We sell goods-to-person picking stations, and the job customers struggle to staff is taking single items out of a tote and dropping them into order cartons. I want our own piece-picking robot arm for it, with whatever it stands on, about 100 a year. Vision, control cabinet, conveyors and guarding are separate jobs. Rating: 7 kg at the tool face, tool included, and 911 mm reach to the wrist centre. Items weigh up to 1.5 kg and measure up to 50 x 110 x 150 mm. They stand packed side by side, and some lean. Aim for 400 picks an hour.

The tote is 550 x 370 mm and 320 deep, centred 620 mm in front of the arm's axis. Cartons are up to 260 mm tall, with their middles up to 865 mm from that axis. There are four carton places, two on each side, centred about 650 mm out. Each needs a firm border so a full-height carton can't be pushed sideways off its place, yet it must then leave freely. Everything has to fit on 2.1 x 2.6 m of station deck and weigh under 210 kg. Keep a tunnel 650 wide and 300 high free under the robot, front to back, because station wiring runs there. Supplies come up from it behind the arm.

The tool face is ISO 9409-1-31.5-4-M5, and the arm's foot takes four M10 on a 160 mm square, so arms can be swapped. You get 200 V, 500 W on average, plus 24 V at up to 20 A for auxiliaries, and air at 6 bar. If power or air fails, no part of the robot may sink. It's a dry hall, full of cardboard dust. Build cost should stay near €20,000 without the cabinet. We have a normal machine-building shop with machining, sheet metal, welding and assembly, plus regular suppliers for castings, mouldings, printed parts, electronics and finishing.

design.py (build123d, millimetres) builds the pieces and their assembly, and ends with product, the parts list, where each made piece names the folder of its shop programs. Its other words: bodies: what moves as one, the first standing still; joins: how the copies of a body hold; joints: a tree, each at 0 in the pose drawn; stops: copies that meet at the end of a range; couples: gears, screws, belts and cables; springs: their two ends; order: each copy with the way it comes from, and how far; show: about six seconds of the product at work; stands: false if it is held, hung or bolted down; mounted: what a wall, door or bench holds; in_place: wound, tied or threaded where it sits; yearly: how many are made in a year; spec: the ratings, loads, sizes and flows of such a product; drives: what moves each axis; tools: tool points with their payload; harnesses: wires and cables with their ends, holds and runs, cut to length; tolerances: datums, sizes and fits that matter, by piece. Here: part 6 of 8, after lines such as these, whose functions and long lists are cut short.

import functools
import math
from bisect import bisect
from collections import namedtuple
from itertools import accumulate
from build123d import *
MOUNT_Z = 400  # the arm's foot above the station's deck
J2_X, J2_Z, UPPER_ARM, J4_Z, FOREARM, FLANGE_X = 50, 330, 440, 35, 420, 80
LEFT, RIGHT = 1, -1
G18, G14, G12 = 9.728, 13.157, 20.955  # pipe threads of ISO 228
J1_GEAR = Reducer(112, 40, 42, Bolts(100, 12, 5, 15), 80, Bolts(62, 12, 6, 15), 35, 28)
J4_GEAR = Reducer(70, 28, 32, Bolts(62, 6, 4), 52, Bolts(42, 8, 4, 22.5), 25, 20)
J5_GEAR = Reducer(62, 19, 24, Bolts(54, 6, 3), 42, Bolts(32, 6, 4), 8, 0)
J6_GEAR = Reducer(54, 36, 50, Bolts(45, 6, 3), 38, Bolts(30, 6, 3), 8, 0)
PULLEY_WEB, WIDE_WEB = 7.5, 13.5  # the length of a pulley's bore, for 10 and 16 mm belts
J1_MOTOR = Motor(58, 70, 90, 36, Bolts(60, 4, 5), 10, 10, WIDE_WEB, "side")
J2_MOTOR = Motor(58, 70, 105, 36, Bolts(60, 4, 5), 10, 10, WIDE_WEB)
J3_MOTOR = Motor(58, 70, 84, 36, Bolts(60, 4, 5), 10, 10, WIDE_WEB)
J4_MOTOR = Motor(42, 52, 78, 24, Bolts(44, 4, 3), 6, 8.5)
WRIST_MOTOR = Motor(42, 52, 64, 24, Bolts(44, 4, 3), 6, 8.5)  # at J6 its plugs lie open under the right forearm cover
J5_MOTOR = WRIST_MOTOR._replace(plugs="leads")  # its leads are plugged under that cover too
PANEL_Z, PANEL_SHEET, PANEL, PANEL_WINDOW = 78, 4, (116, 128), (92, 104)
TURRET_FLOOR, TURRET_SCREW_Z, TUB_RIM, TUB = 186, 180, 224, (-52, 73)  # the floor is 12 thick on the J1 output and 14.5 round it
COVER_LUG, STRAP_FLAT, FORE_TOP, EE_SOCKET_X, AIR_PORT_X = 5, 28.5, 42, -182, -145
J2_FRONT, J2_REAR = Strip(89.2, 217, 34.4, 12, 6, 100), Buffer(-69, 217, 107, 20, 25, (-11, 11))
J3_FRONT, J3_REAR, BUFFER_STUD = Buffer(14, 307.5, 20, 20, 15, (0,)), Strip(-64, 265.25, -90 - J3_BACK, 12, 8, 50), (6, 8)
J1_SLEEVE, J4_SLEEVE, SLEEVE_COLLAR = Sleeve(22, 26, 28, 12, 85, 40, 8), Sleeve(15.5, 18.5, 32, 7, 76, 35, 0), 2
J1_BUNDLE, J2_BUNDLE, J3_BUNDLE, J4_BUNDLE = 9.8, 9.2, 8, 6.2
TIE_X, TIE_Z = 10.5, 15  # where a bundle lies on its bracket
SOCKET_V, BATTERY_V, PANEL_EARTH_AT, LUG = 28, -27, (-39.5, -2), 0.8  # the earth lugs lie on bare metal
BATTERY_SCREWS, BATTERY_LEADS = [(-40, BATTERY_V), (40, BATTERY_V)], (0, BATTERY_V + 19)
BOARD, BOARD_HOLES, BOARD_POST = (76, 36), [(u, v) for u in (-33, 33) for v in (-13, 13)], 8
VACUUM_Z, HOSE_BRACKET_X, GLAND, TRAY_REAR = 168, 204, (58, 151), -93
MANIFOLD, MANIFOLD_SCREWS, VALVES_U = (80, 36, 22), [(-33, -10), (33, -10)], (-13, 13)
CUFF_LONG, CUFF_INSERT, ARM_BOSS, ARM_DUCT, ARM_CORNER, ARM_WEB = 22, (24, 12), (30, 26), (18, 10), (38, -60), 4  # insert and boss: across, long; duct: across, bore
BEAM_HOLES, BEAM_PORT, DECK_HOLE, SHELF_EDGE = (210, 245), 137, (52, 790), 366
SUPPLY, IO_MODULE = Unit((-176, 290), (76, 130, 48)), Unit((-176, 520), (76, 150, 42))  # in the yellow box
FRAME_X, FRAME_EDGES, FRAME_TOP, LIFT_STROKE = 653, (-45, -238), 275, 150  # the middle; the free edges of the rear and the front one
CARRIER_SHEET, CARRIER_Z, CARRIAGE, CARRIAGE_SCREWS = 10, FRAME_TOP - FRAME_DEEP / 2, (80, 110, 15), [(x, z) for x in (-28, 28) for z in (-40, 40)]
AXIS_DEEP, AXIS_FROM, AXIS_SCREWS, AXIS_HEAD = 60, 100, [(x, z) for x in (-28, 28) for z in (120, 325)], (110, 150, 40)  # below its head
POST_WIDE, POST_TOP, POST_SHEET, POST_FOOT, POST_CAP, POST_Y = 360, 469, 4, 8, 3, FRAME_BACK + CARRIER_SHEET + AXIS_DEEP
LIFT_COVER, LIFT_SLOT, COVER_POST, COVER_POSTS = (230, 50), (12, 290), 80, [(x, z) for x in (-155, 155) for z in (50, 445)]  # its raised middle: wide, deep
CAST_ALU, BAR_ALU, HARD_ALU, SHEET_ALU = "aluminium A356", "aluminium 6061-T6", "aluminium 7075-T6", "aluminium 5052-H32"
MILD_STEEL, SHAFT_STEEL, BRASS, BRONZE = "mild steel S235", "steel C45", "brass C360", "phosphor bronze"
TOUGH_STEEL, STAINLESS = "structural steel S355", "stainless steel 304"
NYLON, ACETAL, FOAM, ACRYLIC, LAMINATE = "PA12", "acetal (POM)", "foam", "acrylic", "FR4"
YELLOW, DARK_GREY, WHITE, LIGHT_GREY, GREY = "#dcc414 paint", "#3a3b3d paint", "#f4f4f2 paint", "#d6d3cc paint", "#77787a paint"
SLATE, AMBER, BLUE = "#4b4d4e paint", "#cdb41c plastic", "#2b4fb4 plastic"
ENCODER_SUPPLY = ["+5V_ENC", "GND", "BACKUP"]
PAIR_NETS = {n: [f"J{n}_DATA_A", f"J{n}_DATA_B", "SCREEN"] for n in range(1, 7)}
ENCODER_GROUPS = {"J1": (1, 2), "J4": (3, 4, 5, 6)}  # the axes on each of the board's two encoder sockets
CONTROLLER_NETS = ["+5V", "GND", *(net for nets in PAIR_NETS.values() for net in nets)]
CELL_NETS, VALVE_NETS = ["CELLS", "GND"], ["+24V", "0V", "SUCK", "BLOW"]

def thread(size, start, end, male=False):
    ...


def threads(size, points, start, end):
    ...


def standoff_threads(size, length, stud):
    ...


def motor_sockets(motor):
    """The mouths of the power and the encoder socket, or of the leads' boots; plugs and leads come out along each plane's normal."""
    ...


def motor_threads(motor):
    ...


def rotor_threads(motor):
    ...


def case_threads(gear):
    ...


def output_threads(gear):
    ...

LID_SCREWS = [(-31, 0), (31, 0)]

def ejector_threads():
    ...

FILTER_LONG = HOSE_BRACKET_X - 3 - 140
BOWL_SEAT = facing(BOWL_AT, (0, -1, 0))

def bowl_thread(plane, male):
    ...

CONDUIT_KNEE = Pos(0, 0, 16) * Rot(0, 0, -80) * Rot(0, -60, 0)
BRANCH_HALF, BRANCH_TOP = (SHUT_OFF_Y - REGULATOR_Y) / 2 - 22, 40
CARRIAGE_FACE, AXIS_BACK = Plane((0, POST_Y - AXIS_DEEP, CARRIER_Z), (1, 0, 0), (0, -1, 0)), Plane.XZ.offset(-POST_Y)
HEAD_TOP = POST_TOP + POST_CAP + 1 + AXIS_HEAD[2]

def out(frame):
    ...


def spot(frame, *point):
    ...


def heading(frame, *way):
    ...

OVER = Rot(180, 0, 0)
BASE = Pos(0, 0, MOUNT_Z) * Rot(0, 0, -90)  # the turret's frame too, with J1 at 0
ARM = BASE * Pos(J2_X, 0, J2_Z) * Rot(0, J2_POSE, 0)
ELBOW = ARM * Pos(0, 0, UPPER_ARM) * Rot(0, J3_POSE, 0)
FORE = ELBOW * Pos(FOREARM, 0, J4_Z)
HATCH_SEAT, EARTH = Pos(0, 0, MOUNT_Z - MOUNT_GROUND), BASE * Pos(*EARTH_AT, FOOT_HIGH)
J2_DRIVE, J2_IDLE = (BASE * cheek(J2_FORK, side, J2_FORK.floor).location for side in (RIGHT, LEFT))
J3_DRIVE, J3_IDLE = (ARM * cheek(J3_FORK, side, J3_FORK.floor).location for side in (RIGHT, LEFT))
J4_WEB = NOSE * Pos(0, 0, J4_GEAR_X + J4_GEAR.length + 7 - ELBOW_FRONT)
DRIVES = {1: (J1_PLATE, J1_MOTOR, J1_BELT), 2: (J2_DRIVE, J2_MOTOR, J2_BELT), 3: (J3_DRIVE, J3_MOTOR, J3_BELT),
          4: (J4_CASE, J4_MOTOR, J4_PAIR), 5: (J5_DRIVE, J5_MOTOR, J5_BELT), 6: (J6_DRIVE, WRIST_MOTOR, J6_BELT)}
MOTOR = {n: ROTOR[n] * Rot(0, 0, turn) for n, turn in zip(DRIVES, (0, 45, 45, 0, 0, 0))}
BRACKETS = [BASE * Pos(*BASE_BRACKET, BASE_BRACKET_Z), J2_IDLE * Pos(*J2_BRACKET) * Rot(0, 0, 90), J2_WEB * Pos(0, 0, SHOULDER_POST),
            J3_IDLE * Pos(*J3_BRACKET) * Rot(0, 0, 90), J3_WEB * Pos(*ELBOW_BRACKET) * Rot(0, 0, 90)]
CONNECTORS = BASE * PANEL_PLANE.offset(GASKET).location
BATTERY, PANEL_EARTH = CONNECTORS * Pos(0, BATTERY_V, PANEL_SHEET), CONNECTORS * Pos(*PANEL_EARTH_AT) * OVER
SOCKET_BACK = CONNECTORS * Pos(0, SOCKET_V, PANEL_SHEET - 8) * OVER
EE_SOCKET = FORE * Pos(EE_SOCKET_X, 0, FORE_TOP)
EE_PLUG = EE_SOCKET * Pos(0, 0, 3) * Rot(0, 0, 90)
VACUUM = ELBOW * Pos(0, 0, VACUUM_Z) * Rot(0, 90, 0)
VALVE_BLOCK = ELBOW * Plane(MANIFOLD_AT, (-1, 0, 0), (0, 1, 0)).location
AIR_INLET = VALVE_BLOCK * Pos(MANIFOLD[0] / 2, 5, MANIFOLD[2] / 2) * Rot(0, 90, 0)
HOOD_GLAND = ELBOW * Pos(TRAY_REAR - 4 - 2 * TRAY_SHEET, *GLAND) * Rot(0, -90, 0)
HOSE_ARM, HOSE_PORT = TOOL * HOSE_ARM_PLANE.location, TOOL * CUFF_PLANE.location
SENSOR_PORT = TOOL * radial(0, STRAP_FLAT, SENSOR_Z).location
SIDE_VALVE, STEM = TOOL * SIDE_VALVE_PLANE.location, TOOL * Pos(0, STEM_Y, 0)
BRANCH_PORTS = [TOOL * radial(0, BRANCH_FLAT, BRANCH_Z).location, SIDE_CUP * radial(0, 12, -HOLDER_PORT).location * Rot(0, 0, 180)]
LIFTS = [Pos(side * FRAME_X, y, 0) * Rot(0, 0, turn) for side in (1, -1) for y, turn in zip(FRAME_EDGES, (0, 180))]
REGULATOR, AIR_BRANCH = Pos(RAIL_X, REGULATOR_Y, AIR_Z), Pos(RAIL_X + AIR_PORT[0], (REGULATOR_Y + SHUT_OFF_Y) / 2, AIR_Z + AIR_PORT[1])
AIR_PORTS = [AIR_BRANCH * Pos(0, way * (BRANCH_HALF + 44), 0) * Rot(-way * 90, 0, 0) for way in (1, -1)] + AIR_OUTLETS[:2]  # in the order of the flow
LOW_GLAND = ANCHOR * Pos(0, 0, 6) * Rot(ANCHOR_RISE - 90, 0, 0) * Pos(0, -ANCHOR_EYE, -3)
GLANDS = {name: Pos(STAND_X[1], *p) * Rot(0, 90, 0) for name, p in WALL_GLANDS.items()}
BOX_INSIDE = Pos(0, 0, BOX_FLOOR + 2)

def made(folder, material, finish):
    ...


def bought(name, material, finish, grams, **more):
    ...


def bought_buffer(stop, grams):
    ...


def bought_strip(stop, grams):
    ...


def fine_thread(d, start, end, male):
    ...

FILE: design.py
# Supplies. The controller stands in a cabinet of its own; it holds the six servo amplifiers, the brake outputs and the stop
# circuit, whose contactors cut the amplifiers and so let all six spring brakes fall in.
#   200 V, three phases for each motor: amplifier n, base socket, arm harness, motor Jn; 3.4, 4.4, 2.6, 1.5, 1 and 1 A
#   Protective earth: the base socket's leading contact to the base and to the connector plate; a contact of its own to each motor's case
#   24 V, 0.3 A for each brake: brake output n, base socket, arm harness, the motor's power plug
#   5 V, 0.45 A for the encoders, and a screened twisted pair for each: base socket, encoder link, encoder board, arm harness;
#     the screens are joined on the board and earthed in the controller
#   6 V from four AA cells keeps the encoders' counts: battery box, encoder board
#   24 V, 0.12 A for the vacuum sensor and the side cup's valve, and a signal for each: base socket, arm harness, tool socket, sensor lead
#   200 V, 0.4 A for the yellow box: station, mains lead, power supply; its 24 V feed the I/O module, which the controller works over Ethernet
#   24 V, 0.25 A and two outputs for the valves: I/O module, conduit, valve board, valve leads; the pressure switch is on one of its inputs
#   24 V, 5 A and the bus for each lift: station, lift lead, the drive in the axis's head
#   Air at 6 bar: station, shut-off valve, regulator, distributor, conduit, manifold, ejector; vacuum: filter, suction hose, hose arm, swivel, cups
MOTOR_AMPS = {1: 3.4, 2: 4.4, 3: 2.6, 4: 1.5, 5: 1, 6: 1}
MOTOR_CORES = (("U", "red"), ("V", "white"), ("W", "black"), ("PE", "green-yellow"), ("BRAKE", "yellow"), ("BRAKE_RETURN", "blue"))
SENSOR_CORES = (("TOOL_24V", "brown"), ("SIDE_CUP", "white"), ("TOOL_0V", "blue"), ("VACUUM", "black"))  # M8, pins 1 to 4
SUPPLY_COLOURS, PAIR_COLOURS = ("red", "black", "orange"), ("blue", "violet", "grey")
SENSOR_CONTACT, LINK_CONTACT = 37, 49  # the first of each in the base socket


def end(on, by, frame, z=0, **more):
    return {"on": on, "by": by, "at": spot(frame, 0, 0, z), "out": out(frame), "row": heading(frame, 1, 0, 0)} | more


def way(frame, *points):
    return [spot(frame, *p) for p in points]


def breakout(body, frame, point, along):
    return {"body": body, "at": spot(frame, *point), "along": heading(frame, *along)}


def tie(copy, frame, bundle):
    return {"tie": f"Cable bracket-{copy}", "after": f"Cable bracket-{copy}", "at": spot(frame, TIE_X + bundle / 2, 0, TIE_Z), "along": heading(frame, 0, 1, 0)}


def grip(by, frame, z=0):
    return {"by": by, "at": spot(frame, 0, 0, z), "along": out(frame)}


def sleeved(*via, cover="braid"):
    return {"via": list(via), "cover": cover}


def socket_contacts(first, last):
    """The contacts behind the base socket, in twelve rows of six. They are crimped and pushed in, not soldered"""
    pins = {str(k): spot(SOCKET_BACK, 5.2 * (5.5 - (k - 1) // 6), 4.8 * ((k - 1) % 6 - 2.5), 0) for k in range(first, last + 1)}
    return end("Base socket-1", "solder", SOCKET_BACK, pins=pins) | {"at": sum(pins.values(), Vector()) / len(pins)}


def earth_lug(on, frame, toward):
    return {"on": on, "by": "ring M4", "at": frame.position, "out": heading(frame, *toward), "row": out(frame)}


def data_pair(n, first, first_pin, last, last_pin):
    """An encoder's twisted pair; the third core is the drain wire of its spiral screen. Cores of 0.56 across in thin ETFE keep it slender enough for the joints' twist."""
    return {"kind": "2x0.08 screened twisted pair, torsion robot cable", "d": 1.5, "from": first, "to": last,
            "cores": [[net, str(first_pin + k), str(last_pin + k), colour, 0.02] for k, (net, colour) in enumerate(zip(PAIR_NETS[n], PAIR_COLOURS))]}


def inline(side, mates):
    """Half of the plug pair that parts the tool socket from the arm harness."""
    return {"by": "Micro-Fit 2x2", "body": "forearm", "at": spot(FORE, EE_SOCKET_X, 0, -26), "out": heading(FORE, 0, side, 0), "row": heading(FORE, 1, 0, 0), "mates": mates, "after": "Tool socket-1"}


def j5_plug(kind, way, mates):
    """Half of a plug pair on the J5 motor's leads; both pairs lie open under the right forearm cover."""
    by, z = {"m": ("Micro-Fit 2x3", 20), "e": ("PicoBlade 6", -20)}[kind]
    return {"by": by, "body": "forearm", "at": spot(FORE, -158, -42, z), "out": heading(FORE, way, 0, 0), "row": heading(FORE, 0, 0, 1), "mates": mates, "after": "J6 motor-1"}


def motor_wires(n, first, first_pin, last):
    return [[f"J{n}_{core}", f"{first}.{first_pin + k - 1}", f"{last}.{k}", f"AWG{26 if k > 4 else 20 if n < 3 else 22 if n == 3 else 24} PTFE flex 600 V {colour}", (MOTOR_AMPS[n], 0, 0.3)[(k > 3) + (k > 4)]]
            for k, (core, colour) in enumerate(MOTOR_CORES, 1)]

def encoder_wires(first, first_pin, last):
    return [[net, f"{first}.{first_pin + k}", f"{last}.{1 + k}", f"AWG28 PTFE flex {SUPPLY_COLOURS[k]}", 0.07] for k, net in enumerate(ENCODER_SUPPLY)]


def from_below(x, y=0):
    return {"by": "open", "at": (x, DECK_HOLE[1] + y, MOUNT_Z - 30), "out": (0, 0, 1)}


def hose(name, kind, d, first, last, *via, **more):
    return {"name": name, "ends": {"a": first, "b": last}, "runs": [["a", *via, "b"]], "cables": [{"kind": kind, "d": d, "from": "a", "to": "b"} | more]}


def unit_end(copy, unit, by, along):
    """On the side of a unit that faces the window in the box's floor."""
    return end(copy, by, BOX_INSIDE * Pos(unit.at[0] + unit.size[0] / 2, unit.at[1] + along, unit.size[2] - 14) * Rot(0, 90, 0) * Rot(0, 0, 90))


def wall_grip(gland):
    return grip(f"Cable gland-{list(GLANDS).index(gland) + 1}", GLANDS[gland], 15)


def box_lead(name, kind, gland, first, last, *via, **more):
    """From a unit in the yellow box, down the stand and out through a gland."""
    return hose(name, kind, 5, first, last, *via, **more) | {"holds": {gland: wall_grip(gland)}, "after": "Hose fitting-5"}


MOTOR_PLUGS = {f"{kind}{n}": end(f"J{n} motor-1", by, MOTOR[n] * socket.location, keyed="by the length of its branch, and a label", after=f"J{n} motor-1")
               for n, (_, motor, _) in DRIVES.items() if motor != J5_MOTOR for kind, by, socket in zip("me", ("Micro-Fit 2x3", "JST GH 6"), motor_sockets(motor))}
MOTOR_PLUGS |= {"m5": j5_plug("m", -1, "J5 power lead.plug"), "e5": j5_plug("e", -1, "J5 encoder lead.plug")}
J5_BOOTS = [end("J5 motor-1", "lead", MOTOR[5] * mouth.location, pitch=1.3) for mouth in motor_sockets(J5_MOTOR)]
ENCODER_PINS = {n: (f"board{ref}", 6 * k + 1) for ref, axes in ENCODER_GROUPS.items() for k, n in enumerate(axes)}
# Across J1 to J4 the fine-stranded wires lie loose and greased, without braid, so that each takes the twist by itself.
# All plugs pass the sleeves of J1 and J4, and the base socket's insert passes the J1 belt: no contact is drawn to change that belt.
# The pairs bear 1200 degrees a metre; on the stretches that lie along the axes J1 asks 1130 of them, and J4 1040.
ARM_HARNESS = {
    "name": "Arm", "after": "Base-1",  # threaded from the base outward as the links go on; each bracket is tied on before it is screwed in
    "ends": {"base": socket_contacts(1, SENSOR_CONTACT + 3), **{f"board{ref}": {"board": "Encoder board-1", "ref": ref} for ref in ENCODER_GROUPS}, **MOTOR_PLUGS,
             "tool": inline(RIGHT, "Tool socket tail.plug")},
    "holds": {"y1": breakout("station", BASE, (-58, -12, 62), (0.5, -1, -0.3)), "foot": tie(1, BRACKETS[0], J1_BUNDLE), "neck": grip("J1 cable grommet-1", BASE, TURRET_FLOOR + J1_SLEEVE.grip),
              "y2": breakout("turret", BASE, (-14, 36, 224), (0, 1, 0)), "turret": tie(3, BRACKETS[1], J2_BUNDLE), "shoulder": tie(2, BRACKETS[2], J2_BUNDLE),
              "y3": breakout("upper arm", ARM, (-16, 30, 175), (0, 0.25, 1)), "cheek": tie(5, BRACKETS[3], J3_BUNDLE), "elbow": tie(4, BRACKETS[4], J3_BUNDLE) | {"after": "Trunnion-2"},
              "y4": breakout("elbow", ELBOW, (22, 9, 39), (1, -0.1, -0.1)), "collar": grip("J4 cable grommet-1", J4_WEB),
              "y5": breakout("forearm", FORE, (-198, 0, 0), (1, 0, 0))},
    "runs": [
        sleeved("base", 70, "y1"), sleeved("boardJ1", 50, "y1"), sleeved("boardJ4", 50, "y1"),
        sleeved("y1", 165, *way(BASE, (-35, 10, 48), (-15, 48, 42), (25, 60, 38), (42, 52, 37)), "m1"),
        sleeved("y1", 170, *way(BASE, (-35, 5, 36), (-15, 45, 28), (25, 54, 24), (42, 46, 24)), "e1"),
        sleeved("y1", 114, *way(BASE, (-46, -46, 43), (-26, -66, 29), (-10, -61, 23)), "foot"),
        ["foot", 207, *way(BASE, (-4, -14, 25), (0, 0, 50), (0, 0, 120)), "neck"],
        sleeved("neck", 60, *way(BASE, (-7, 10, 217)), "y2"),
        sleeved("y2", 70, *way(BASE, (4, 55, 220), (22, 60, 218)), "m2"), sleeved("y2", 75, *way(BASE, (4, 50, 226), (26, 54, 230)), "e2"),
        sleeved("y2", 120, *way(BASE, (2, 56, 222), (22, 74, 230), (36, 84, 255)), "turret"),
        ["turret", 150, *way(J2_IDLE, (16, 0, 20), (-8, 0, 4), (4, 2, -26)), *way(ARM, (-10, 26, -24)), "shoulder"],
        sleeved("shoulder", 185, *way(ARM, (-15, 12, 90)), "y3"),
        sleeved("y3", 90, *way(ARM, (-30, 46, 220), (-30, 52, 235)), "m3"), sleeved("y3", 95, *way(ARM, (-16, 40, 220), (-18, 46, 243)), "e3"),
        sleeved("y3", 190, *way(ARM, (-8, 42, 217), (-6, 62, 245), (-7, 72, 285)), "cheek"),
        ["cheek", 205, *way(J3_IDLE, (35, 2, 17), (8, 4, 4), (0, 8, -20)), *way(ELBOW, (-25, 17, 24)), "elbow"],
        ["elbow", 23, "y4"],
        sleeved("y4", 170, *way(ELBOW, (42, 18, 48), (22, 22, 62), (-12, 16, 62), (-5, 10, 80)), "m4"), sleeved("y4", 170, *way(ELBOW, (42, 6, 52), (22, 6, 60), (-12, 2, 62), (-5, -4, 82)), "e4"),
        ["y4", 195, *way(ELBOW, (75, 3, 27), (130, 0, J4_Z)), "collar"],
        ["collar", 17, "y5"], ["y5", 65, *way(FORE, (-184, -18, -6), (-182, -26, -18)), "tool"],
        ["y5", 90, *way(FORE, (-180, -16, -4), (-176, -40, -7), (-160, -48, -7)), "m6"], ["y5", 95, *way(FORE, (-180, -16, 4), (-176, -40, 7), (-161, -49, 7)), "e6"],
        ["y5", 62, *way(FORE, (-187, -14, 9), (-189, -34, 17)), "m5"], ["y5", 68, *way(FORE, (-187, -14, -9), (-187, -35, -16)), "e5"],
    ],
    "wires": [*(wire for n in MOTOR_AMPS for wire in motor_wires(n, "base", 6 * n - 5, f"m{n}")),
              *(wire for n, (socket, pin) in ENCODER_PINS.items() for wire in encoder_wires(socket, pin, f"e{n}")),
              *([net, f"base.{SENSOR_CONTACT + k}", f"tool.{1 + k}", f"AWG26 PTFE flex {colour}", 0.12] for k, (net, colour) in enumerate(SENSOR_CORES))],
    "cables": [data_pair(n, socket, pin + 3, f"e{n}", 4) for n, (socket, pin) in ENCODER_PINS.items()],
}
HARNESSES = [
    ARM_HARNESS,
    {"name": "J5 power lead", "after": "J5 motor-1", "ends": {"motor": J5_BOOTS[0], "plug": j5_plug("m", 1, "Arm.m5")},
     "runs": [["motor", 60, *way(FORE, (-123.5, -28, 14)), "plug"]], "wires": motor_wires(5, "motor", 1, "plug")},
    {"name": "J5 encoder lead", "after": "J5 motor-1", "ends": {"motor": J5_BOOTS[1], "plug": j5_plug("e", 1, "Arm.e5")},
     "runs": [["motor", 64, *way(FORE, (-123.5, -28, -14)), "plug"]], "wires": encoder_wires("motor", 1, "plug"), "cables": [data_pair(5, "motor", 4, "plug", 4)]},
    {"name": "Tool socket tail", "after": "Tool socket-1", "ends": {"socket": end("Tool socket-1", "lead", EE_SOCKET * OVER, 5, pitch=1.2), "plug": inline(LEFT, "Arm.tool")},
     "runs": [["socket", 85, *way(FORE, (-184, 14, 14), (-183, 26, -12)), "plug"]],
     "wires": [[net, f"socket.{k}", f"plug.{k}", f"AWG26 PTFE {colour}", 0.12] for k, (net, colour) in enumerate(SENSOR_CORES, 1)]},
    {"name": "Encoder link", "after": "Battery box-1",
     "ends": {"base": socket_contacts(LINK_CONTACT, LINK_CONTACT + len(CONTROLLER_NETS) - 1), "board": {"board": "Encoder board-1", "ref": "J2"}},
     "runs": [sleeved("base", 110, *way(BASE, (-88, 22, 104), (-76, 24, 80), (-76, 12, 60)), "board")],
     "wires": [[net, f"base.{LINK_CONTACT + k}", f"board.{1 + k}", f"AWG24 PTFE {SUPPLY_COLOURS[k]}", 0.45] for k, net in enumerate(CONTROLLER_NETS[:2])],
     "cables": [data_pair(n, "base", LINK_CONTACT + 3 * n - 1, "board", 3 * n) for n in PAIR_NETS]},
    {"name": "Earth", "after": "Base-1",  # both wires share a twin ferrule in the insert's earth terminal
     "ends": {"base": end("Base socket-1", "ferrule", SOCKET_BACK * Pos(-35, 0, 0)), "stud": earth_lug("Base-1", EARTH, (-1, 0, 0)), "panel": earth_lug("Connector plate-1", PANEL_EARTH, (1, 0, 0))},
     "runs": [["base", 160, *way(BASE, (-70, 42, 98), (-74, 44, 60), (-78, 34, 28)), "stud"], ["base", 70, *way(BASE, (-90, 34, 94), (-94, 14, 80)), "panel"]],
     "wires": [["PE", "base.1", f"{lug}.1", "1.5 mm2 green-yellow"] for lug in ("stud", "panel")]},
    {"name": "Backup cells", "after": "Battery box-1",
     "ends": {"box": end("Battery box-1", "lead", CONNECTORS * Pos(*BATTERY_LEADS, 0) * OVER, 1, pitch=2), "board": {"board": "Encoder board-1", "ref": "J3"}},
     "runs": [["box", 55, *way(BASE, (-92, -6, 72), (-80, -18, 66)), "board"]],
     "wires": [[net, f"box.{k}", f"board.{k}", f"AWG26 {SUPPLY_COLOURS[k - 1]}", 0.01] for k, net in enumerate(CELL_NETS, 1)]},
    *({"name": f"{valve} lead", "after": "Valve board-1",
       "ends": {"valve": end(f"{valve}-1", "JST XH 2", VALVE_BLOCK * Pos(u, -10, MANIFOLD[2] + 26) * Rot(90, 0, 0), keyed="by colour"), "board": {"board": "Valve board-1", "ref": ref, "keyed": "by colour"}},
       "runs": [sleeved("valve", length, *way(ELBOW, (60, y, 122), (-20, y - 15, 120), (-35, 0, 122), (-37, -40, 140)), "board")],
       "wires": [["+24V_VALVE", "board.1", "valve.1", "AWG24 red", 0.1], [f"{signal}_COIL", "board.2", "valve.2", f"AWG24 {colour}", 0.1]]}
      for valve, u, ref, signal, colour, y, length in zip(("Suction valve", "Blow-off valve"), VALVES_U, ("J2", "J3"), VALVE_NETS[2:], ("blue", "white"), (78, 68), (302, 256))),
    hose("Sensor lead", "4x0.25 PUR robot cable, black", 5, end("Tool socket-1", "M8 4", EE_PLUG * Pos(0, 0, 13) * Rot(0, 90, 0), 20, drawn="Tool plug-1"), end("Vacuum sensor-1", "mould", SENSOR_PORT, 30),
         530, *way(ELBOW, (228, 66, 84), (206, 85, 25), (199, 85, -60), (231, 80, -133), (306, 60, -163), (390, 20, -135)), amps=0.12),
    hose("Side valve lead", "2x0.14 PUR cable, black", 3, end("Vacuum sensor-1", "mould", SENSOR_PORT * Pos(0, 0, 17) * Rot(0, 90, 0), 8),
         end("Side cup valve-1", "mould", SIDE_VALVE * Pos(0, 0, 22) * Rot(0, -90, 0), 10), 62, amps=0.1),
    hose("Branch hose", "PU hose 6x4, black", 6, *(end(f"Branch elbow-{k}", "fitting", port * Pos(0, 0, 13) * Rot(-90, 0, 0), 20) for k, port in enumerate(BRANCH_PORTS, 1)), 220),
    # The vacuum hose lies loose in a corrugated conduit, which keeps it from kinking
    hose("Suction hose", "PU hose 10x7, black", 10, end("Hose cuff-1", "fitting", VACUUM, HOSE_BRACKET_X + 22), end("Tool cuff-1", "fitting", HOSE_PORT, CUFF_LONG))
    | {"runs": [sleeved("a", 655, *way(ELBOW, (333, 6, 186), (438, 16, 212), (537, 7, 177), (567, -24, 81), (531, -58, -16)), "b", cover="conduit 17")]},
    hose("Air supply", "PU hose 8x6, black", 8, from_below(100, 15), end("Hose fitting-2", "fitting", AIR_PORTS[0], 19), 192),
    hose("Air link", "PU hose 8x6, black", 8, end("Hose fitting-3", "fitting", AIR_PORTS[1], 19), end("Hose fitting-4", "fitting", AIR_PORTS[2], 19), 275, (120, 480, 510), (82, 410, 470)),
    box_lead("Mains lead", "2x0.75 mains cable, black", "mains", unit_end("Power supply-1", SUPPLY, "pluggable 5.08 2", 52) | {"fitted_in_place": True}, from_below(5, -15),
             230, (-85, 370, 640), (-80, 420, 580), "mains", 455, (30, 470, 520), (25, 540, 468), (20, 700, 466), (8, 760, 440), amps=0.4),
    box_lead("Bus lead", "Cat5e patch cable, black", "bus", unit_end("IO module-1", IO_MODULE, "RJ45", -30) | {"fitted_in_place": True}, from_below(-5, 10),
             215, (-68, 490, 630), (-75, 492, 560), "bus", 415, (22, 515, 500), (8, 580, 468), (0, 700, 466), (-4, 775, 445)),
    box_lead("Pressure switch lead", "3x0.25 PUR cable, black", "switch", unit_end("IO module-1", IO_MODULE, "pluggable 3.81 3", 55) | {"fitted_in_place": True},
             end("Pressure switch-1", "mould", AIR_BRANCH, BRANCH_TOP + 30), 210, (-75, 576, 630), (-72, 578, 565), "switch", 320, (40, 595, 570), (90, 620, 655), (140, 633, 645), amps=0.03),
    hose("Box link", "2x0.75 cable, black", 5, unit_end("Power supply-1", SUPPLY, "mould", -30), unit_end("IO module-1", IO_MODULE, "pluggable 5.08 2", -60),
         325, (-60, 300, 670), (-50, 420, 670), amps=0.5) | {"after": "Hose fitting-5"},
    *(hose(f"Lift lead {k}", "hybrid cable 2x1 and bus pair, black", 8, end(f"Lift axis-{k}", "mould", lift * Pos(0, POST_Y - 45, HEAD_TOP)),
           {"by": "open", "at": spot(lift, 0, POST_Y + 100, 0), "out": (0, 0, 1)}, 715, *way(lift, (0, POST_Y + 20, HEAD_TOP + 62), (0, POST_Y + 100, HEAD_TOP - 20)), amps=5) for k, lift in enumerate(LIFTS, 1)),
    hose("Robot cable", "hybrid robot cable, black", 16, end("Base socket-1", "heavy-duty", CONNECTORS * Pos(0, SOCKET_V, PANEL_SHEET + 28), 82, drawn="Base plug-1", amps=10), from_below(45),
         645, (4, 280, 482), (14, 345, 436), (22, 480, 416), (24, 620, 436), (30, 730, 444), amps=4.4) | {"after": "Air rail-1"},
    {"name": "Hood supply", "after": "Hose fitting-5",
     "ends": {"air": end("Hose fitting-5", "fitting", AIR_PORTS[3], 19), "manifold": end("Hose fitting-1", "fitting", AIR_INLET, 19),
              "module": unit_end("IO module-1", IO_MODULE, "pluggable 3.81 4", 15) | {"fitted_in_place": True}, "board": {"board": "Valve board-1", "ref": "J1", "fitted_in_place": True}},
     "holds": {"wall": wall_grip("valves"), "low": grip("Conduit gland-1", LOW_GLAND, 40), "high": grip("Conduit elbow-1", HOOD_GLAND * CONDUIT_KNEE, 28)},
     # The conduit follows all of J1 and J3 while the upper arm leans between 60 degrees back and 85 forward; it bends tightest with the arm laid over the yellow box.
     "runs": [["air", 135, "low"], sleeved("module", 195, (-75, 535, 630), (-70, 535, 575), "wall", cover="spiral"),
              sleeved("wall", 415, (50, 520, 530), (72, 450, 470), (80, 370, 425), (105, 335, 425), "low", cover="spiral"),
              sleeved("low", 1350, (175, 520, 545), (185, 660, 625), (175, 760, 750), (165, 750, 950), (150, 580, 1135), (135, 340, 1280), "high", cover="conduit 13"),
              ["high", 210, "manifold"], sleeved("high", 225, *way(ELBOW, (-85, 30, 130), (-85, -25, 135), (-83, -50, 160)), "board")],
     "cables": [{"kind": "PU hose 8x6, black", "d": 8, "from": "air", "to": "manifold"}],
     "wires": [[net, f"module.{k}", f"board.{k}", f"AWG24 PTFE {colour}", 0.25] for k, (net, colour) in enumerate(zip(VALVE_NETS, ("brown", "blue", "black", "white")), 1)]},
]

LIFT_UNIT = f"guided ball screw axis, size 80, lead 5, stroke {LIFT_STROKE}, with 24 V 100 W servo drive, 0.32 N m, 3000 rpm, and spring brake"
LIFT_NUMBERS = range(1, len(LIFTS) + 1)

product = {
    "name": "Piece-picking robot arm, six axes, with suction tool",
    "yearly": 100,
    "pieces": {
        "Foot plate": made("foot_plate", MILD_STEEL, LIGHT_GREY),
        "Bridge leg": made("bridge_leg", MILD_STEEL, LIGHT_GREY),
        "Bridge haunch": made("bridge_haunch", MILD_STEEL, LIGHT_GREY),
        "Cross beam": made("cross_beam", MILD_STEEL, LIGHT_GREY),
        "Haunch rib": made("haunch_rib", MILD_STEEL, LIGHT_GREY),
        "Long beam": made("long_beam", MILD_STEEL, LIGHT_GREY),
        "Mounting plate": made("mounting_plate", MILD_STEEL, DARK_GREY),
        "Well deck": made("well_deck", MILD_STEEL, LIGHT_GREY),
        "Rear deck": made("rear_deck", MILD_STEEL, LIGHT_GREY),
        "Side shelf": made("side_shelf", MILD_STEEL, LIGHT_GREY),
        "Post foot": made("post_foot", SHEET_ALU, SLATE),
        "Frame post": made("frame_post", SHEET_ALU, SLATE),
        "Post cap": made("post_cap", SHEET_ALU, SLATE),
        "Lift axis": bought(LIFT_UNIT, "aluminium", DARK_GREY, 3100, threads=[thread(6, *(AXIS_BACK.from_local_coords((*p, z)) for z in (0, 12))) for p in AXIS_SCREWS]),
        "Lift carriage": bought(LIFT_UNIT, "aluminium", "aluminium", 600, threads=[thread(6, *(CARRIAGE_FACE.from_local_coords((*p, z)) for z in (0, -12))) for p in CARRIAGE_SCREWS]),
        "Lift axis screw": {"bought": "ISO4762 M6x14"},
        "Frame carrier": made("frame_carrier", BAR_ALU, SLATE),
        "Carriage screw": {"bought": "ISO7380 M6x20"},
        "Cover post": bought(f"hexagon standoff M4 x {COVER_POST}, male and female", "steel", "zinc steel", 25, threads=standoff_threads(4, COVER_POST, POST_SHEET)),
        "Lift cover": made("lift_cover", SHEET_ALU, SLATE),
        "Lift cover screw": {"bought": "ISO7380 M4x8", "finish": "stainless steel"},
        "Window frame": made("window_frame", MILD_STEEL, LIGHT_GREY),
        "Frame screw": {"bought": "ISO4762 M6x12"},
        "Base": made("base", CAST_ALU, DARK_GREY),
        "Washer M10": {"bought": "ISO7089 M10"},
        "Foot bolt": {"bought": "ISO4762 M10x35", "finish": "blackened steel"},
        "Cable bracket": made("cable_bracket", MILD_STEEL, "zinc steel"),
        "Bracket screw": {"bought": "ISO4762 M4x6", "finish": "blackened steel"},
        "Web screw, thread sealant": {"bought": "ISO4762 M4x8", "finish": "blackened steel"},
        "Earth washer": bought("toothed lock washer DIN 6797 A 4.3", "spring steel", "zinc steel", 0.2),
        "Earth screw": {"bought": "ISO4762 M4x10", "finish": "zinc steel"},
        "Outer earth screw": {"bought": "ISO7380 M6x8", "finish": "stainless steel"},
        "Foot dowel": {"bought": "ISO2338 8x20"},
        "Deck dowel": {"bought": "ISO2338 6x16"},
        "J1 deck": made("j1_deck", BAR_ALU, "aluminium"),
        "Bearing 6807 outer ring": bought("ball bearing 6807 2RS, 35 x 47 x 7", "bearing steel", "bright steel", 18),
        "Bearing 6807 inner ring": bought("ball bearing 6807 2RS, 35 x 47 x 7", "bearing steel", "bright steel", 11),
        "J1 circular spline": bought("strain wave reducer, hollow unit 32, 50 to 1, 108 N m mean, 216 peak, sealed, with crossed roller output bearing", "alloy steel", "grey steel", 1150, threads=case_threads(J1_GEAR)),
        "J1 flexspline": bought("strain wave reducer, hollow unit 32, 50 to 1, 108 N m mean, 216 peak, sealed, with crossed roller output bearing", "alloy steel", "bright steel", 750, threads=output_threads(J1_GEAR)),
        "J1 wave generator": bought("strain wave reducer, hollow unit 32, 50 to 1, 108 N m mean, 216 peak, sealed, with crossed roller output bearing", "bearing steel", "bright steel", 300),
        "Reducer screw M5": {"bought": "ISO4762 M5x16", "finish": "blackened steel"},
        "J1 stop": made("j1_stop", TOUGH_STEEL, "blackened steel"),
        "J1 input pulley": bought("timing pulley AT5, 32 teeth, 16 mm belt, bore 35", "aluminium", "aluminium", 45),
        "J1 motor bridge": made("j1_motor_bridge", BAR_ALU, "aluminium"),
        "J1 bridge screw": {"bought": "ISO4762 M4x40", "finish": "blackened steel"},
        "J1 belt": bought("timing belt AT5, 16 wide, endless, 220 long, 44 teeth", "rubber", "black rubber", 12, flexible=True),
        "J1 motor plate": made("j1_motor_plate", SHEET_ALU, "aluminium"),
        "J1 motor": bought("AC servo motor 200 V, 550 W, 1.3 N m, 7000 rpm at most, with 24 V spring brake 1.5 N m and absolute encoder", "aluminium", "black paint", 1000, threads=motor_threads(J1_MOTOR)),
        "J1 motor rotor": bought("AC servo motor 200 V, 550 W, 1.3 N m, 7000 rpm at most, with 24 V spring brake 1.5 N m and absolute encoder", "steel", "bright steel", 330, threads=rotor_threads(J1_MOTOR)),
        "Motor screw M5": {"bought": "ISO4762 M5x12", "finish": "blackened steel"},
        "J1 motor pulley": bought("timing pulley AT5, 20 teeth, 16 mm belt, bore 10 with flat", "aluminium", "aluminium", 32),
        "Pulley washer M4": bought("large washer ISO 7093 M4", "steel", "zinc steel", 0.8),
        "Pulley screw M4, thread lock": {"bought": "ISO4762 M4x8", "finish": "blackened steel"},
        "Washer M4": {"bought": "ISO7089 M4"},
        "Motor plate screw": {"bought": "ISO4762 M4x10", "finish": "blackened steel"},
        "Deck screw": {"bought": "ISO4762 M6x16", "finish": "blackened steel"},
        "J1 seal": bought("axial lip seal 154 x 160 x 6", "rubber NBR", "black rubber", 8),
        "Turret": made("turret", CAST_ALU, YELLOW),
        "J1 stop pin": bought("hardened dowel pin DIN 6325 14 x 45", "alloy steel", "bright steel", 54),
        "J1 cable sleeve": made("j1_cable_sleeve", ACETAL, "white plastic"),
        "Output screw M6": {"bought": "ISO4762 M6x16", "finish": "blackened steel"},
        "Low stop buffer": bought_buffer(J3_FRONT, 11),
        "High stop buffer": bought_buffer(J2_REAR, 15),
        "J2 stop strip": bought_strip(J2_FRONT, 9),
        "J3 stop strip": bought_strip(J3_REAR, 6),
        "Shoulder motor plate": made("shoulder_motor_plate", MILD_STEEL, "zinc steel"),
        "J2 motor": bought("AC servo motor 200 V, 750 W, 1.8 N m, 7000 rpm at most, with 24 V spring brake 2.4 N m and absolute encoder", "aluminium", "black paint", 1200, threads=motor_threads(J2_MOTOR)),
        "J2 motor rotor": bought("AC servo motor 200 V, 750 W, 1.8 N m, 7000 rpm at most, with 24 V spring brake 2.4 N m and absolute encoder", "steel", "bright steel", 390, threads=rotor_threads(J2_MOTOR)),
        "J2 motor pulley": bought("timing pulley AT5, 24 teeth, 16 mm belt, bore 10 with flat", "aluminium", "aluminium", 47),
        "Saddle seal": bought("silicone gasket, formed in place", "silicone", AMBER, 2),
        "Saddle cover": made("saddle_cover", NYLON, YELLOW),
        "Saddle screw": {"bought": "ISO7380 M4x10", "finish": "stainless steel"},
        "Upper arm": made("upper_arm", CAST_ALU, YELLOW),
        "J2 circular spline": bought("strain wave reducer, high-torque cup component set 32, 80 to 1, 217 N m mean, 395 peak, 4800 rpm at most", "alloy steel", "grey steel", 490),
        "J2 flexspline": bought("strain wave reducer, high-torque cup component set 32, 80 to 1, 217 N m mean, 395 peak, 4800 rpm at most", "alloy steel", "bright steel", 130),
        "J2 wave generator": bought("strain wave reducer, high-torque cup component set 32, 80 to 1, 217 N m mean, 395 peak, 4800 rpm at most", "bearing steel", "bright steel", 270),
        "J2 clamp ring": made("j2_clamp_ring", SHAFT_STEEL, "bright steel"),
        "J2 grease seal": bought("shaft seal 90 x 110 x 6", "rubber NBR", "black rubber", 24),
        "Bearing 6818 outer ring": bought("ball bearing 6818 2RS, 90 x 115 x 13", "bearing steel", "bright steel", 170),
        "Bearing 6818 inner ring": bought("ball bearing 6818 2RS, 90 x 115 x 13", "bearing steel", "bright steel", 110),
        "J2 bearing carrier": made("j2_bearing_carrier", SHAFT_STEEL, "bright steel"),
        "J2 bearing holder": made("j2_bearing_holder", BAR_ALU, "aluminium"),
        "J2 holder O-ring": {"bought": "ORING 81.6x1.5", "material": "rubber NBR"},
        "J2 reducer screw": {"bought": "ISO4762 M5x35", "finish": "blackened steel"},
        "J2 output washer": bought("hardened small washer ISO 7092 M8, 8.4 x 15 x 1.6, 300 HV", "steel", "blackened steel", 1.5),
        "Output screw M8": {"bought": "ISO4762 M8x25", "finish": "blackened steel"},
        "Bearing 6812 outer ring": bought("ball bearing 6812 2RS, 60 x 78 x 10", "bearing steel", "bright steel", 65),
        "Bearing 6812 inner ring": bought("ball bearing 6812 2RS, 60 x 78 x 10", "bearing steel", "bright steel", 40),
        "Trunnion seal": bought("shaft seal 65 x 80 x 6", "rubber NBR", "black rubber", 13),
        "Trunnion": made("trunnion", HARD_ALU, "dark grey anodised aluminium"),
        "Trunnion shim": made("trunnion_shim", STAINLESS, "stainless steel"),
        "Trunnion screw": {"bought": "ISO4762 M4x12", "finish": "blackened steel"},
        "Input seal": bought("shaft seal 14 x 24 x 5", "rubber NBR", "black rubber", 3),
        "Bearing 6001 outer ring": {"bought": "BEARING 6001"},
        "Bearing 6001 inner ring": {"bought": "BEARING 6001"},
        "Circlip": bought("internal circlip DIN 472 28 x 1.2", "spring steel", "blackened steel", 1.8, flexible=True),
        "Input shaft": made("input_shaft", SHAFT_STEEL, "bright steel"),
        "Shaft key": bought("parallel key DIN 6885 A 4 x 4 x 12", "steel", "bright steel", 1.4),
        "Shaft circlip": bought("external circlip DIN 471 11 x 1", "spring steel", "blackened steel", 0.4, flexible=True),
        "Tail bearing outer ring": {"bought": "BEARING 688"},
        "Tail bearing inner ring": {"bought": "BEARING 688"},
        "Pulley spacer": bought("spacer ring 12 x 16 x 4", "steel", "bright steel", 2.7),
        "Input washer": bought("wide washer 4.3 x 16 x 1.5", "steel", "zinc steel", 2.2),
        "J2 input pulley": bought("timing pulley AT5, 36 teeth, 16 mm belt, bore 12 with keyway", "aluminium", "aluminium", 112),
        "J2 belt": bought("timing belt AT5, 16 wide, endless, 365 long, 73 teeth", "rubber", "black rubber", 20, flexible=True),
        "J3 motor": bought("AC servo motor 200 V, 400 W, 1.0 N m, 7000 rpm at most, with 24 V spring brake 1.3 N m and absolute encoder", "aluminium", "black paint", 900, threads=motor_threads(J3_MOTOR)),
        "J3 motor rotor": bought("AC servo motor 200 V, 400 W, 1.0 N m, 7000 rpm at most, with 24 V spring brake 1.3 N m and absolute encoder", "steel", "bright steel", 300, threads=rotor_threads(J3_MOTOR)),
        "J3 motor pulley": bought("timing pulley AT5, 24 teeth, 16 mm belt, bore 10 with flat", "aluminium", "aluminium", 47),
        "Elbow": made("elbow", CAST_ALU, YELLOW),
        "J3 circular spline": bought("strain wave reducer, high-torque cup component set 25, 80 to 1, 113 N m mean, 178 peak, 5600 rpm at most", "alloy steel", "grey steel", 220),
        "J3 flexspline": bought("strain wave reducer, high-torque cup component set 25, 80 to 1, 113 N m mean, 178 peak, 5600 rpm at most", "alloy steel", "bright steel", 70),
        "J3 wave generator": bought("strain wave reducer, high-torque cup component set 25, 80 to 1, 113 N m mean, 178 peak, 5600 rpm at most", "bearing steel", "bright steel", 130),
        "J3 clamp ring": made("j3_clamp_ring", SHAFT_STEEL, "bright steel"),
        "J3 grease seal": bought("shaft seal 70 x 85 x 6", "rubber NBR", "black rubber", 14),
        "Bearing 6814 outer ring": bought("ball bearing 6814 2RS, 70 x 90 x 10", "bearing steel", "bright steel", 82),
        "Bearing 6814 inner ring": bought("ball bearing 6814 2RS, 70 x 90 x 10", "bearing steel", "bright steel", 52),
        "J3 bearing carrier": made("j3_bearing_carrier", SHAFT_STEEL, "bright steel"),
        "J3 bearing holder": made("j3_bearing_holder", BAR_ALU, "aluminium"),
        "J3 holder O-ring": {"bought": "ORING 63.6x1.5", "material": "rubber NBR"},
        "J3 reducer screw": {"bought": "ISO4762 M4x30", "finish": "blackened steel"},
        "J3 output washer": bought("hardened small washer ISO 7092 M6, 6.4 x 11 x 1.6, 300 HV", "steel", "blackened steel", 0.8),
        "J3 output screw": {"bought": "ISO4762 M6x20", "finish": "blackened steel"},
        "J3 input pulley": bought("timing pulley AT5, 30 teeth, 16 mm belt, bore 12 with keyway", "aluminium", "aluminium", 75),
        "J3 belt": bought("timing belt AT5, 16 wide, endless, 525 long, 105 teeth", "rubber", "black rubber", 27, flexible=True),
        "Elbow nose": made("elbow_nose", CAST_ALU, YELLOW),
        "Nose dowel": {"bought": "ISO2338 4x12"},
        "Bearing 6805 outer ring": {"bought": "BEARING 6805"},
        "Bearing 6805 inner ring": {"bought": "BEARING 6805"},
        "J4 circular spline": bought("strain wave reducer, hollow unit 17, 50 to 1, 26 N m mean, 34 peak, sealed, with crossed roller output bearing", "alloy steel", "grey steel", 300, threads=case_threads(J4_GEAR)),
        "J4 flexspline": bought("strain wave reducer, hollow unit 17, 50 to 1, 26 N m mean, 34 peak, sealed, with crossed roller output bearing", "alloy steel", "bright steel", 160, threads=output_threads(J4_GEAR)),
        "J4 wave generator": bought("strain wave reducer, hollow unit 17, 50 to 1, 26 N m mean, 34 peak, sealed, with crossed roller output bearing", "bearing steel", "bright steel", 90),
        "Reducer screw M4": {"bought": "ISO4762 M4x14", "finish": "blackened steel"},
        "J4 input gear": bought("spur gear, module 1, 41 teeth, hardened and ground, bore 25", "alloy steel", "bright steel", 48),
        "J4 gear case": made("j4_gear_case", BAR_ALU, "aluminium"),
        "Gear case seal": bought("shaft seal 25 x 32 x 4", "rubber NBR", "black rubber", 2),
        "Gear case screw": {"bought": "ISO4762 M4x35", "finish": "blackened steel"},
        "J4 motor": bought("AC servo motor 200 V, 200 W, 0.48 N m, 7000 rpm at most, with 24 V spring brake 0.6 N m, absolute encoder and shaft seal", "aluminium", "black paint", 470, threads=motor_threads(J4_MOTOR)),
        "J4 motor rotor": bought("AC servo motor 200 V, 200 W, 0.48 N m, 7000 rpm at most, with 24 V spring brake 0.6 N m, absolute encoder and shaft seal", "steel", "bright steel", 140, threads=rotor_threads(J4_MOTOR)),
        "Motor screw M3": {"bought": "ISO4762 M3x10", "finish": "blackened steel"},
        "J4 motor pinion": bought("spur pinion, module 1, 34 teeth, hardened and ground, bore 6 with flat", "alloy steel", "bright steel", 51),
        "Pulley washer M3": bought("large washer ISO 7093 M3", "steel", "zinc steel", 0.35),
        "Pulley screw M3, thread lock": {"bought": "ISO4762 M3x6", "finish": "blackened steel"},
        "Nose screw": {"bought": "ISO4762 M5x16", "finish": "blackened steel"},
        "Forearm": made("forearm", CAST_ALU, YELLOW),
        "J4 cable sleeve": made("j4_cable_sleeve", ACETAL, "white plastic"),
        "J4 output screw": {"bought": "ISO4762 M4x14", "finish": "blackened steel"},
        "Fork seal": bought("silicone gasket, formed in place", "silicone", "black rubber", 1),
        "Fork cover": made("fork_cover", NYLON, YELLOW),
        "Fork cover screw": {"bought": "TAPPING 2.9x13"},
        "Wrist body": made("wrist_body", CAST_ALU, YELLOW),
        "J5 input flange": made("j5_input_flange", HARD_ALU, "aluminium"),
        "Bearing 688 outer ring": {"bought": "BEARING 688"},
        "Bearing 688 inner ring": {"bought": "BEARING 688"},
        "J5 circular spline": bought("strain wave reducer, flat unit 17, 50 to 1, 18 N m mean, 23 peak, sealed, with crossed roller output bearing", "alloy steel", "grey steel", 190, threads=case_threads(J5_GEAR)),
        "J5 flexspline": bought("strain wave reducer, flat unit 17, 50 to 1, 18 N m mean, 23 peak, sealed, with crossed roller output bearing", "alloy steel", "bright steel", 90, threads=output_threads(J5_GEAR)),
        "J5 wave generator": bought("strain wave reducer, flat unit 17, 50 to 1, 18 N m mean, 23 peak, sealed, with crossed roller output bearing", "bearing steel", "bright steel", 40, threads=threads(3, [(0, 0)], -3.3 - PULLEY_WEB, 5.7 - PULLEY_WEB)),
        "Wrist screw": {"bought": "ISO4762 M3x8", "finish": "blackened steel"},
        "J5 output screw": {"bought": "ISO4762 M4x10", "finish": "blackened steel"},
        "J6 circular spline": bought("strain wave reducer, high-torque unit 14, 50 to 1, 9 N m mean, 23 peak, sealed, with crossed roller output bearing", "alloy steel", "blackened steel", 260),
        "J6 flexspline": bought("strain wave reducer, high-torque unit 14, 50 to 1, 9 N m mean, 23 peak, sealed, with crossed roller output bearing", "alloy steel", "bright steel", 110, threads=output_threads(J6_GEAR)),
        "J6 wave generator": bought("strain wave reducer, high-torque unit 14, 50 to 1, 9 N m mean, 23 peak, sealed, with crossed roller output bearing", "bearing steel", "bright steel", 60),
        "Bearing 608 outer ring": {"bought": "BEARING 608"},
        "Bearing 608 inner ring": {"bought": "BEARING 608"},
        "J6 sealing cap": bought("sealing cap 8 x 3", "rubber NBR", "black rubber", 0.3),
        "Mitre shim": bought("shim ring DIN 988 6 x 12, 0.1 to 0.5 thick", "steel", "bright steel", 0.2),
        "Grease plug, thread sealant": {"bought": "ISO4026 M6x8"},
        "J6 mitre gear": bought("mitre gear, module 1, 20 teeth, case hardened, bore 6 with flat", "alloy steel", "bright steel", 14),
        "J6 shim": made("j6_shim", STAINLESS, "stainless steel"),
        "J6 reducer screw": {"bought": "ISO4762 M3x35", "finish": "blackened steel"},
        "Wrist trunnion": made("wrist_trunnion", HARD_ALU, "aluminium"),
        "Cross shaft": made("cross_shaft", SHAFT_STEEL, "bright steel"),
        "Cross shaft mitre gear": bought("mitre pinion, module 1, 20 teeth, case hardened, bore 6 with flat", "alloy steel", "bright steel", 14),
        "Wrist motor plate": made("wrist_motor_plate", MILD_STEEL, "zinc steel"),
        "J5 motor": bought("AC servo motor 200 V, 100 W, 0.36 N m, 7000 rpm at most, with 24 V spring brake 0.4 N m, absolute encoder and flying leads", "aluminium", "black paint", 340, threads=motor_threads(WRIST_MOTOR)),
        "J5 motor rotor": bought("AC servo motor 200 V, 100 W, 0.36 N m, 7000 rpm at most, with 24 V spring brake 0.4 N m, absolute encoder and flying leads", "steel", "bright steel", 110, threads=rotor_threads(WRIST_MOTOR)),
        "J5 motor pulley": bought("timing pulley T5, 16 teeth, 10 mm belt, bore 6 with flat", "aluminium", "aluminium", 14),
        "J5 input pulley": bought("timing pulley T5, 20 teeth, 10 mm belt, bore 6 with flat", "aluminium", "aluminium", 23),
        "J5 belt": bought("timing belt T5, 10 wide, endless, 290 long, 58 teeth", "rubber", "black rubber", 7, flexible=True),
        "J6 motor": bought("AC servo motor 200 V, 100 W, 0.36 N m, 7000 rpm at most, with 24 V spring brake 0.4 N m and absolute encoder", "aluminium", "black paint", 340, threads=motor_threads(WRIST_MOTOR)),
        "J6 motor rotor": bought("AC servo motor 200 V, 100 W, 0.36 N m, 7000 rpm at most, with 24 V spring brake 0.4 N m and absolute encoder", "steel", "bright steel", 110, threads=rotor_threads(WRIST_MOTOR)),
        "J6 motor pulley": bought("timing pulley T5, 20 teeth, 10 mm belt, bore 6 with flat", "aluminium", "aluminium", 23),
        "J6 input pulley": bought("timing pulley T5, 16 teeth, 10 mm belt, bore 6 with flat", "aluminium", "aluminium", 14),
        "J6 belt": bought("timing belt T5, 10 wide, endless, 385 long, 77 teeth", "rubber", "black rubber", 9, flexible=True),
        "Tool flange": made("tool_flange", SHAFT_STEEL, "blackened steel"),
        "Flange screw": {"bought": "ISO4762 M3x10", "finish": "blackened steel"},
        "Tool socket": bought("M8 panel socket, 4 poles, G1/8 shank, with leads", "brass", "nickel", 8, threads=[thread(G18, (0, 0, 0), (0, 0, -5), True), {"male": True, "d": 8, "pitch": 1, "from": (0, 0, 3), "to": (0, 0, 10)}]),

        "Air port plug": bought("screw plug G1/8 with seal", "brass", "nickel", 6, threads=[thread(G18, (0, 0, 0), (0, 0, -5), True)]),
        "Connector gasket": made("connector_gasket", FOAM, "black rubber"),
        "Connector plate": made("connector_plate", MILD_STEEL, DARK_GREY),
        "Board post": bought("hexagon standoff M3 x 8, male and female", "brass", "nickel", 2, threads=standoff_threads(3, BOARD_POST, 3)),
        "Encoder board": made("encoder_board", LAMINATE, "green"),
        "Board screw": {"bought": "ISO4762 M3x6", "finish": "blackened steel"},
        "Base socket": bought("heavy-duty connector 16B, 72 contacts and PE, 10 A 250 V, bulkhead housing with a crimp insert that unclips to the rear", "aluminium", "grey paint", 220),
        "Panel screw": {"bought": "ISO4762 M4x8", "finish": "blackened steel"},
        "Battery box": bought("sealed battery box for 4 AA cells, 6 V, with contacts and leads", "ABS", "black plastic", 45, threads=threads(4, LID_SCREWS, 32.3, 21)),
        "Connector plate screw": {"bought": "ISO4762 M4x12", "finish": "blackened steel"},
        "Backup cell": {"bought": "CELL AA"},
        "Battery lid": bought("lid of the battery box", "ABS", "black plastic", 10),
        "Battery lid screw": {"bought": "ISO4762 M4x12", "finish": "blackened steel"},
        "Base plug": bought("heavy-duty connector 16B, 72 contacts and PE, 10 A 250 V, hood with locking levers", "aluminium", "grey paint", 330),
        "J1 cable grommet": bought("split cable grommet 22 x 9", "rubber NBR", "black rubber", 3),
        "J4 cable grommet": bought("split cable grommet 15.5 x 5.8", "rubber NBR", "black rubber", 3),
        "Hatch gasket": made("hatch_gasket", FOAM, "black rubber"),
        "Hatch": made("hatch", MILD_STEEL, DARK_GREY),
        "Hatch screw": {"bought": "ISO4762 M5x10", "finish": "blackened steel"},
        "J2 belt gasket": made("j2_belt_gasket", FOAM, "black rubber"),
        "J2 belt cover": made("j2_belt_cover", NYLON, YELLOW),
        "Cover screw M4": {"bought": "ISO4762 M4x14", "finish": "blackened steel"},
        "Boss cap screw": {"bought": "ISO4762 M4x12"},
        "J2 cable gasket": made("j2_cable_gasket", FOAM, "black rubber"),
        "J2 cable cover": made("j2_cable_cover", NYLON, YELLOW),
        "Upper arm gasket": made("upper_arm_gasket", FOAM, "black rubber"),
        "Upper arm cover": made("upper_arm_cover", NYLON, YELLOW),
        "Elbow gasket": made("elbow_gasket", FOAM, "black rubber"),
        "Elbow cover": made("elbow_cover", NYLON, YELLOW),
        "Elbow cover screw": {"bought": "ISO4762 M4x12", "finish": "blackened steel"},
        "Forearm gasket": made("forearm_gasket", FOAM, "black rubber"),
        "Forearm cover": made("forearm_cover", NYLON, YELLOW),
        "Cover screw M3": {"bought": "ISO4762 M3x12", "finish": "blackened steel"},
        "Fender": made("fender", NYLON, "black plastic"),
        "Lower fender tie": bought("cable tie 4.8 x 500", "PA6", "black plastic", 3, flexible=True),
        "Upper fender tie": bought("cable tie 4.8 x 500", "PA6", "black plastic", 3, flexible=True),
        "Tray": made("tray", SHEET_ALU, "aluminium"),
        "Clinch nut": {"bought": "CLINCH M4"},
        "Hose bracket": made("hose_bracket", SHEET_ALU, "aluminium"),
        "Tray screw, thread lock": {"bought": "ISO4762 M5x10", "finish": "blackened steel"},
        "Hose bracket screw": {"bought": "ISO4762 M5x12", "finish": "blackened steel"},
        "Ejector": bought("multistage vacuum ejector, 6 bar, 700 l/min, 75 kPa", "PA6-GF30", "dark grey plastic", 420, threads=ejector_threads()),
        "Silencer": bought("flow-through silencer G1/2", "PA6", "black plastic", 50, threads=[thread(G12, (0, 0, 0), (0, 0, -11), True)]),
        "Vacuum filter": bought("vacuum filter G1/2, head", "aluminium", "dark grey plastic", 110,
                                threads=[thread(G12, (0, 0, 0), (0, 0, -11), True), thread(G12, (0, 0, FILTER_LONG), (0, 0, FILTER_LONG - 13)), bowl_thread(BOWL_SEAT, False)]),
        "Filter bowl": bought("screw-on bowl of the vacuum filter, with seal and element", "polycarbonate", "dark grey plastic", 25, threads=[bowl_thread(Plane.XY, True)]),
        "Manifold": made("manifold", BAR_ALU, "aluminium"),
        "Manifold O-ring": {"bought": "ORING 6x1.5", "material": "rubber NBR"},
        "Manifold screw": {"bought": "ISO4762 M4x30", "finish": "blackened steel"},
        "Valve O-ring": {"bought": "ORING 5x1.5", "material": "rubber NBR"},
        "Suction valve": bought("2/2 solenoid valve for a manifold, 24 V 2.5 W", "PA6-GF30", "black plastic", 45),
        "Blow-off valve": bought("2/2 solenoid valve for a manifold, 24 V 2.5 W", "PA6-GF30", "black plastic", 45),
        "Valve screw": {"bought": "ISO4762 M3x14", "finish": "blackened steel"},
        "Hose fitting": bought("push-in fitting G1/8 for 8 mm hose", "brass", "nickel", 12, threads=[thread(G18, (0, 0, 0), (0, 0, -6), True)]),
        "Ejector screw": {"bought": "ISO4762 M4x10", "finish": "blackened steel"},
        "Hose cuff": bought("hose cuff G1/2, with a push-in seat for 10 mm hose and a clamp for its 23 mm conduit", "aluminium", "aluminium", 50, threads=[thread(G12, (0, 0, 0), (0, 0, -14), True)]),
        "Valve board": made("valve_board", LAMINATE, "green"),
        "Conduit elbow": bought("60 degree swivel conduit fitting M20 x 1.5", "brass", "nickel", 70, threads=[fine_thread(20, 0, -9, True)]),
        "Gland nut": bought("lock nut M20 x 1.5", "brass", "nickel", 6, threads=[fine_thread(20, 0, 4, False)]),
        "Hood": made("hood", SHEET_ALU, WHITE),
        "Hood pane": made("hood_pane", ACRYLIC, "#2a2a2c plastic"),
        "Hood screw, thread lock": {"bought": "ISO7380 M4x8", "finish": "stainless steel"},
        "Tool dowel": {"bought": "ISO2338 5x10"},
        "Tool shaft": made("tool_shaft", HARD_ALU, "dark grey anodised aluminium"),
        "Tool adapter": made("tool_adapter", HARD_ALU, "dark grey anodised aluminium"),
        "Tool screw": {"bought": "ISO4762 M5x16", "finish": "blackened steel"},
        "Cross screw": {"bought": "ISO4762 M5x16", "finish": "blackened steel"},
        "Swivel": made("swivel", BAR_ALU, "dark grey anodised aluminium"),
        "Swivel seal": bought("shaft seal 20 x 28 x 4", "rubber NBR", "black rubber", 2),
        "Bearing 6804 outer ring": {"bought": "BEARING 6804"},
        "Bearing 6804 inner ring": {"bought": "BEARING 6804"},
        "Hose arm O-ring": {"bought": "ORING 12x1.5", "material": "rubber NBR"},
        "Hose arm": made("hose_arm", NYLON, DARK_GREY),
        "Cuff insert": bought("knurled threaded insert G1/2, for bonding", "brass", "brass", 14, threads=[thread(G12, (0, 0, 0), (0, 0, CUFF_INSERT[1]))]),
        "Hose arm screw": {"bought": "ISO4762 M4x12", "finish": "stainless steel"},
        "Tool cuff": bought("turning cuff G1/2, with a push-in seat for 10 mm hose and a grip for its 23 mm conduit", "PA6", "black plastic", 25, threads=[thread(G12, (0, 0, 0), (0, 0, -11), True)]),
        "Vacuum sensor": bought("vacuum sensor G1/8, 24 V, switching output, with a moulded lead that goes on to the valve", "stainless steel", "stainless steel", 25, threads=[thread(G18, (0, 0, 0), (0, 0, -7), True)]),
        "Skirt seal": bought("shaft seal 40 x 47 x 4", "rubber NBR", "black rubber", 4),
        "Side cup valve": bought("2/2 solenoid valve for vacuum, for a manifold, shut without current, 24 V 2.5 W, with moulded lead", "PA6-GF30", "grey plastic", 45),
        "Slide seal": bought("pneumatic rod seal 20 x 28 x 4", "rubber NBR", "black rubber", 2),
        "Swivel strap": made("swivel_strap", MILD_STEEL, "zinc steel"),
        "Strap screw, thread lock": {"bought": "ISO7380 M4x8", "finish": "stainless steel"},
        "Shaft O-ring": {"bought": "ORING 16.6x1.5", "material": "rubber NBR"},
        "Slide guide": made("slide_guide", BAR_ALU, "#606062 anodised aluminium"),
        "Slide spring": made("slide_spring", STAINLESS, "stainless steel"),
        "Slide tube": made("slide_tube", BAR_ALU, "#606062 anodised aluminium"),
        "Slide collar": made("slide_collar", BRONZE, "bronze"),
        "Collar pin": bought("coiled spring pin ISO 8750 3 x 24", "spring steel", "blackened steel", 1),
        "Slide bush": made("slide_bush", BRONZE, "bronze"),
        "Key screw, thread sealant": bought("set screw with dog point ISO 4028 M5 x 12", "steel", "blackened steel", 1.3, threads=[thread(5, (0, 0, 0), (0, 0, -9.5), True)]),
        "Guide set screw, thread lock": {"bought": "ISO4026 M5x10"},
        "Stem block": made("stem_block", BAR_ALU, "grey anodised aluminium"),
        "Stem block screw": {"bought": "ISO4762 M4x35", "finish": "blackened steel"},
        "Side stem": made("side_stem", STAINLESS, "stainless steel"),
        "Cup holder": made("cup_holder", BRASS, "brass"),
        "Stem bush": bought("wrapped plain bearing 12 x 14 x 10, PTFE lined", "bronze", "bronze", 3),
        "Stem collar": made("stem_collar", BAR_ALU, "aluminium"),
        "Spring collar": made("spring_collar", BAR_ALU, "aluminium"),
        "Side spring": made("side_spring", STAINLESS, "stainless steel"),
        "Stem pin": bought("coiled spring pin ISO 8750 3 x 20", "spring steel", "blackened steel", 0.8),
        "Branch elbow": bought("push-in elbow G1/8 for 6 mm hose", "PA6", BLUE, 10, threads=[thread(G18, (0, 0, 0), (0, 0, -5), True)]),
        "Cup insert": bought("suction cup insert G1/4 with seal", "aluminium", "aluminium", 8, threads=[thread(G14, (0, 0, 0), (0, 0, -8), True)]),
        "Suction cup": bought("bell suction cup 40 mm for bin picking", "silicone", "#2f62d0 rubber", 7),
        "Tool plug": bought("M8 angled plug, 4 poles, moulded on the sensor lead", "TPU", "black plastic", 6, threads=[{"male": False, "d": 8, "pitch": 1, "from": (0, 0, 0), "to": (0, 0, 7)}]),
        "Edge trim": bought("edge grommet strip for 5 mm plate", "rubber EPDM", "black rubber", 28),
        "Box stand": made("box_stand", MILD_STEEL, LIGHT_GREY),
        "Gland wall": made("gland_wall", MILD_STEEL, LIGHT_GREY),
        "Cable gland": bought("cable gland M12 x 1.5, for 3 to 6.5 mm", "PA6", "black plastic", 4, threads=[fine_thread(12, 0, -8, True)]),
        "Cable gland nut": bought("lock nut M12 x 1.5", "PA6", "black plastic", 1, threads=[fine_thread(12, -2, -6, False)]),
        "Box floor": made("box_floor", SHEET_ALU, "aluminium"),
        "Power supply": bought("closed power supply, class II, 100 to 240 V in, 24 V 2.5 A out on a lead", "PC", "black plastic", 450),
        "IO module": bought("Ethernet I/O module 24 V, 4 inputs and 4 outputs of 0.5 A", "PC", "grey plastic", 280),
        "Conduit anchor": made("conduit_anchor", MILD_STEEL, DARK_GREY),
        "Branch module": bought("branch module G1/8 with two nipples", "aluminium", "black anodised aluminium", 150,
                                threads=[thread(G18, (0, 0, BRANCH_TOP), (0, 0, BRANCH_TOP - 8)), *(thread(G18, (0, way * BRANCH_HALF, 0), (0, way * (BRANCH_HALF + 7), 0), True) for way in (1, -1))]),
        "Pressure gauge": bought("pressure gauge 40, G1/8 at the back, 0 to 10 bar", "ABS", "black plastic", 50, threads=[thread(G18, (0, 0, 0), (0, 0, -7), True)]),
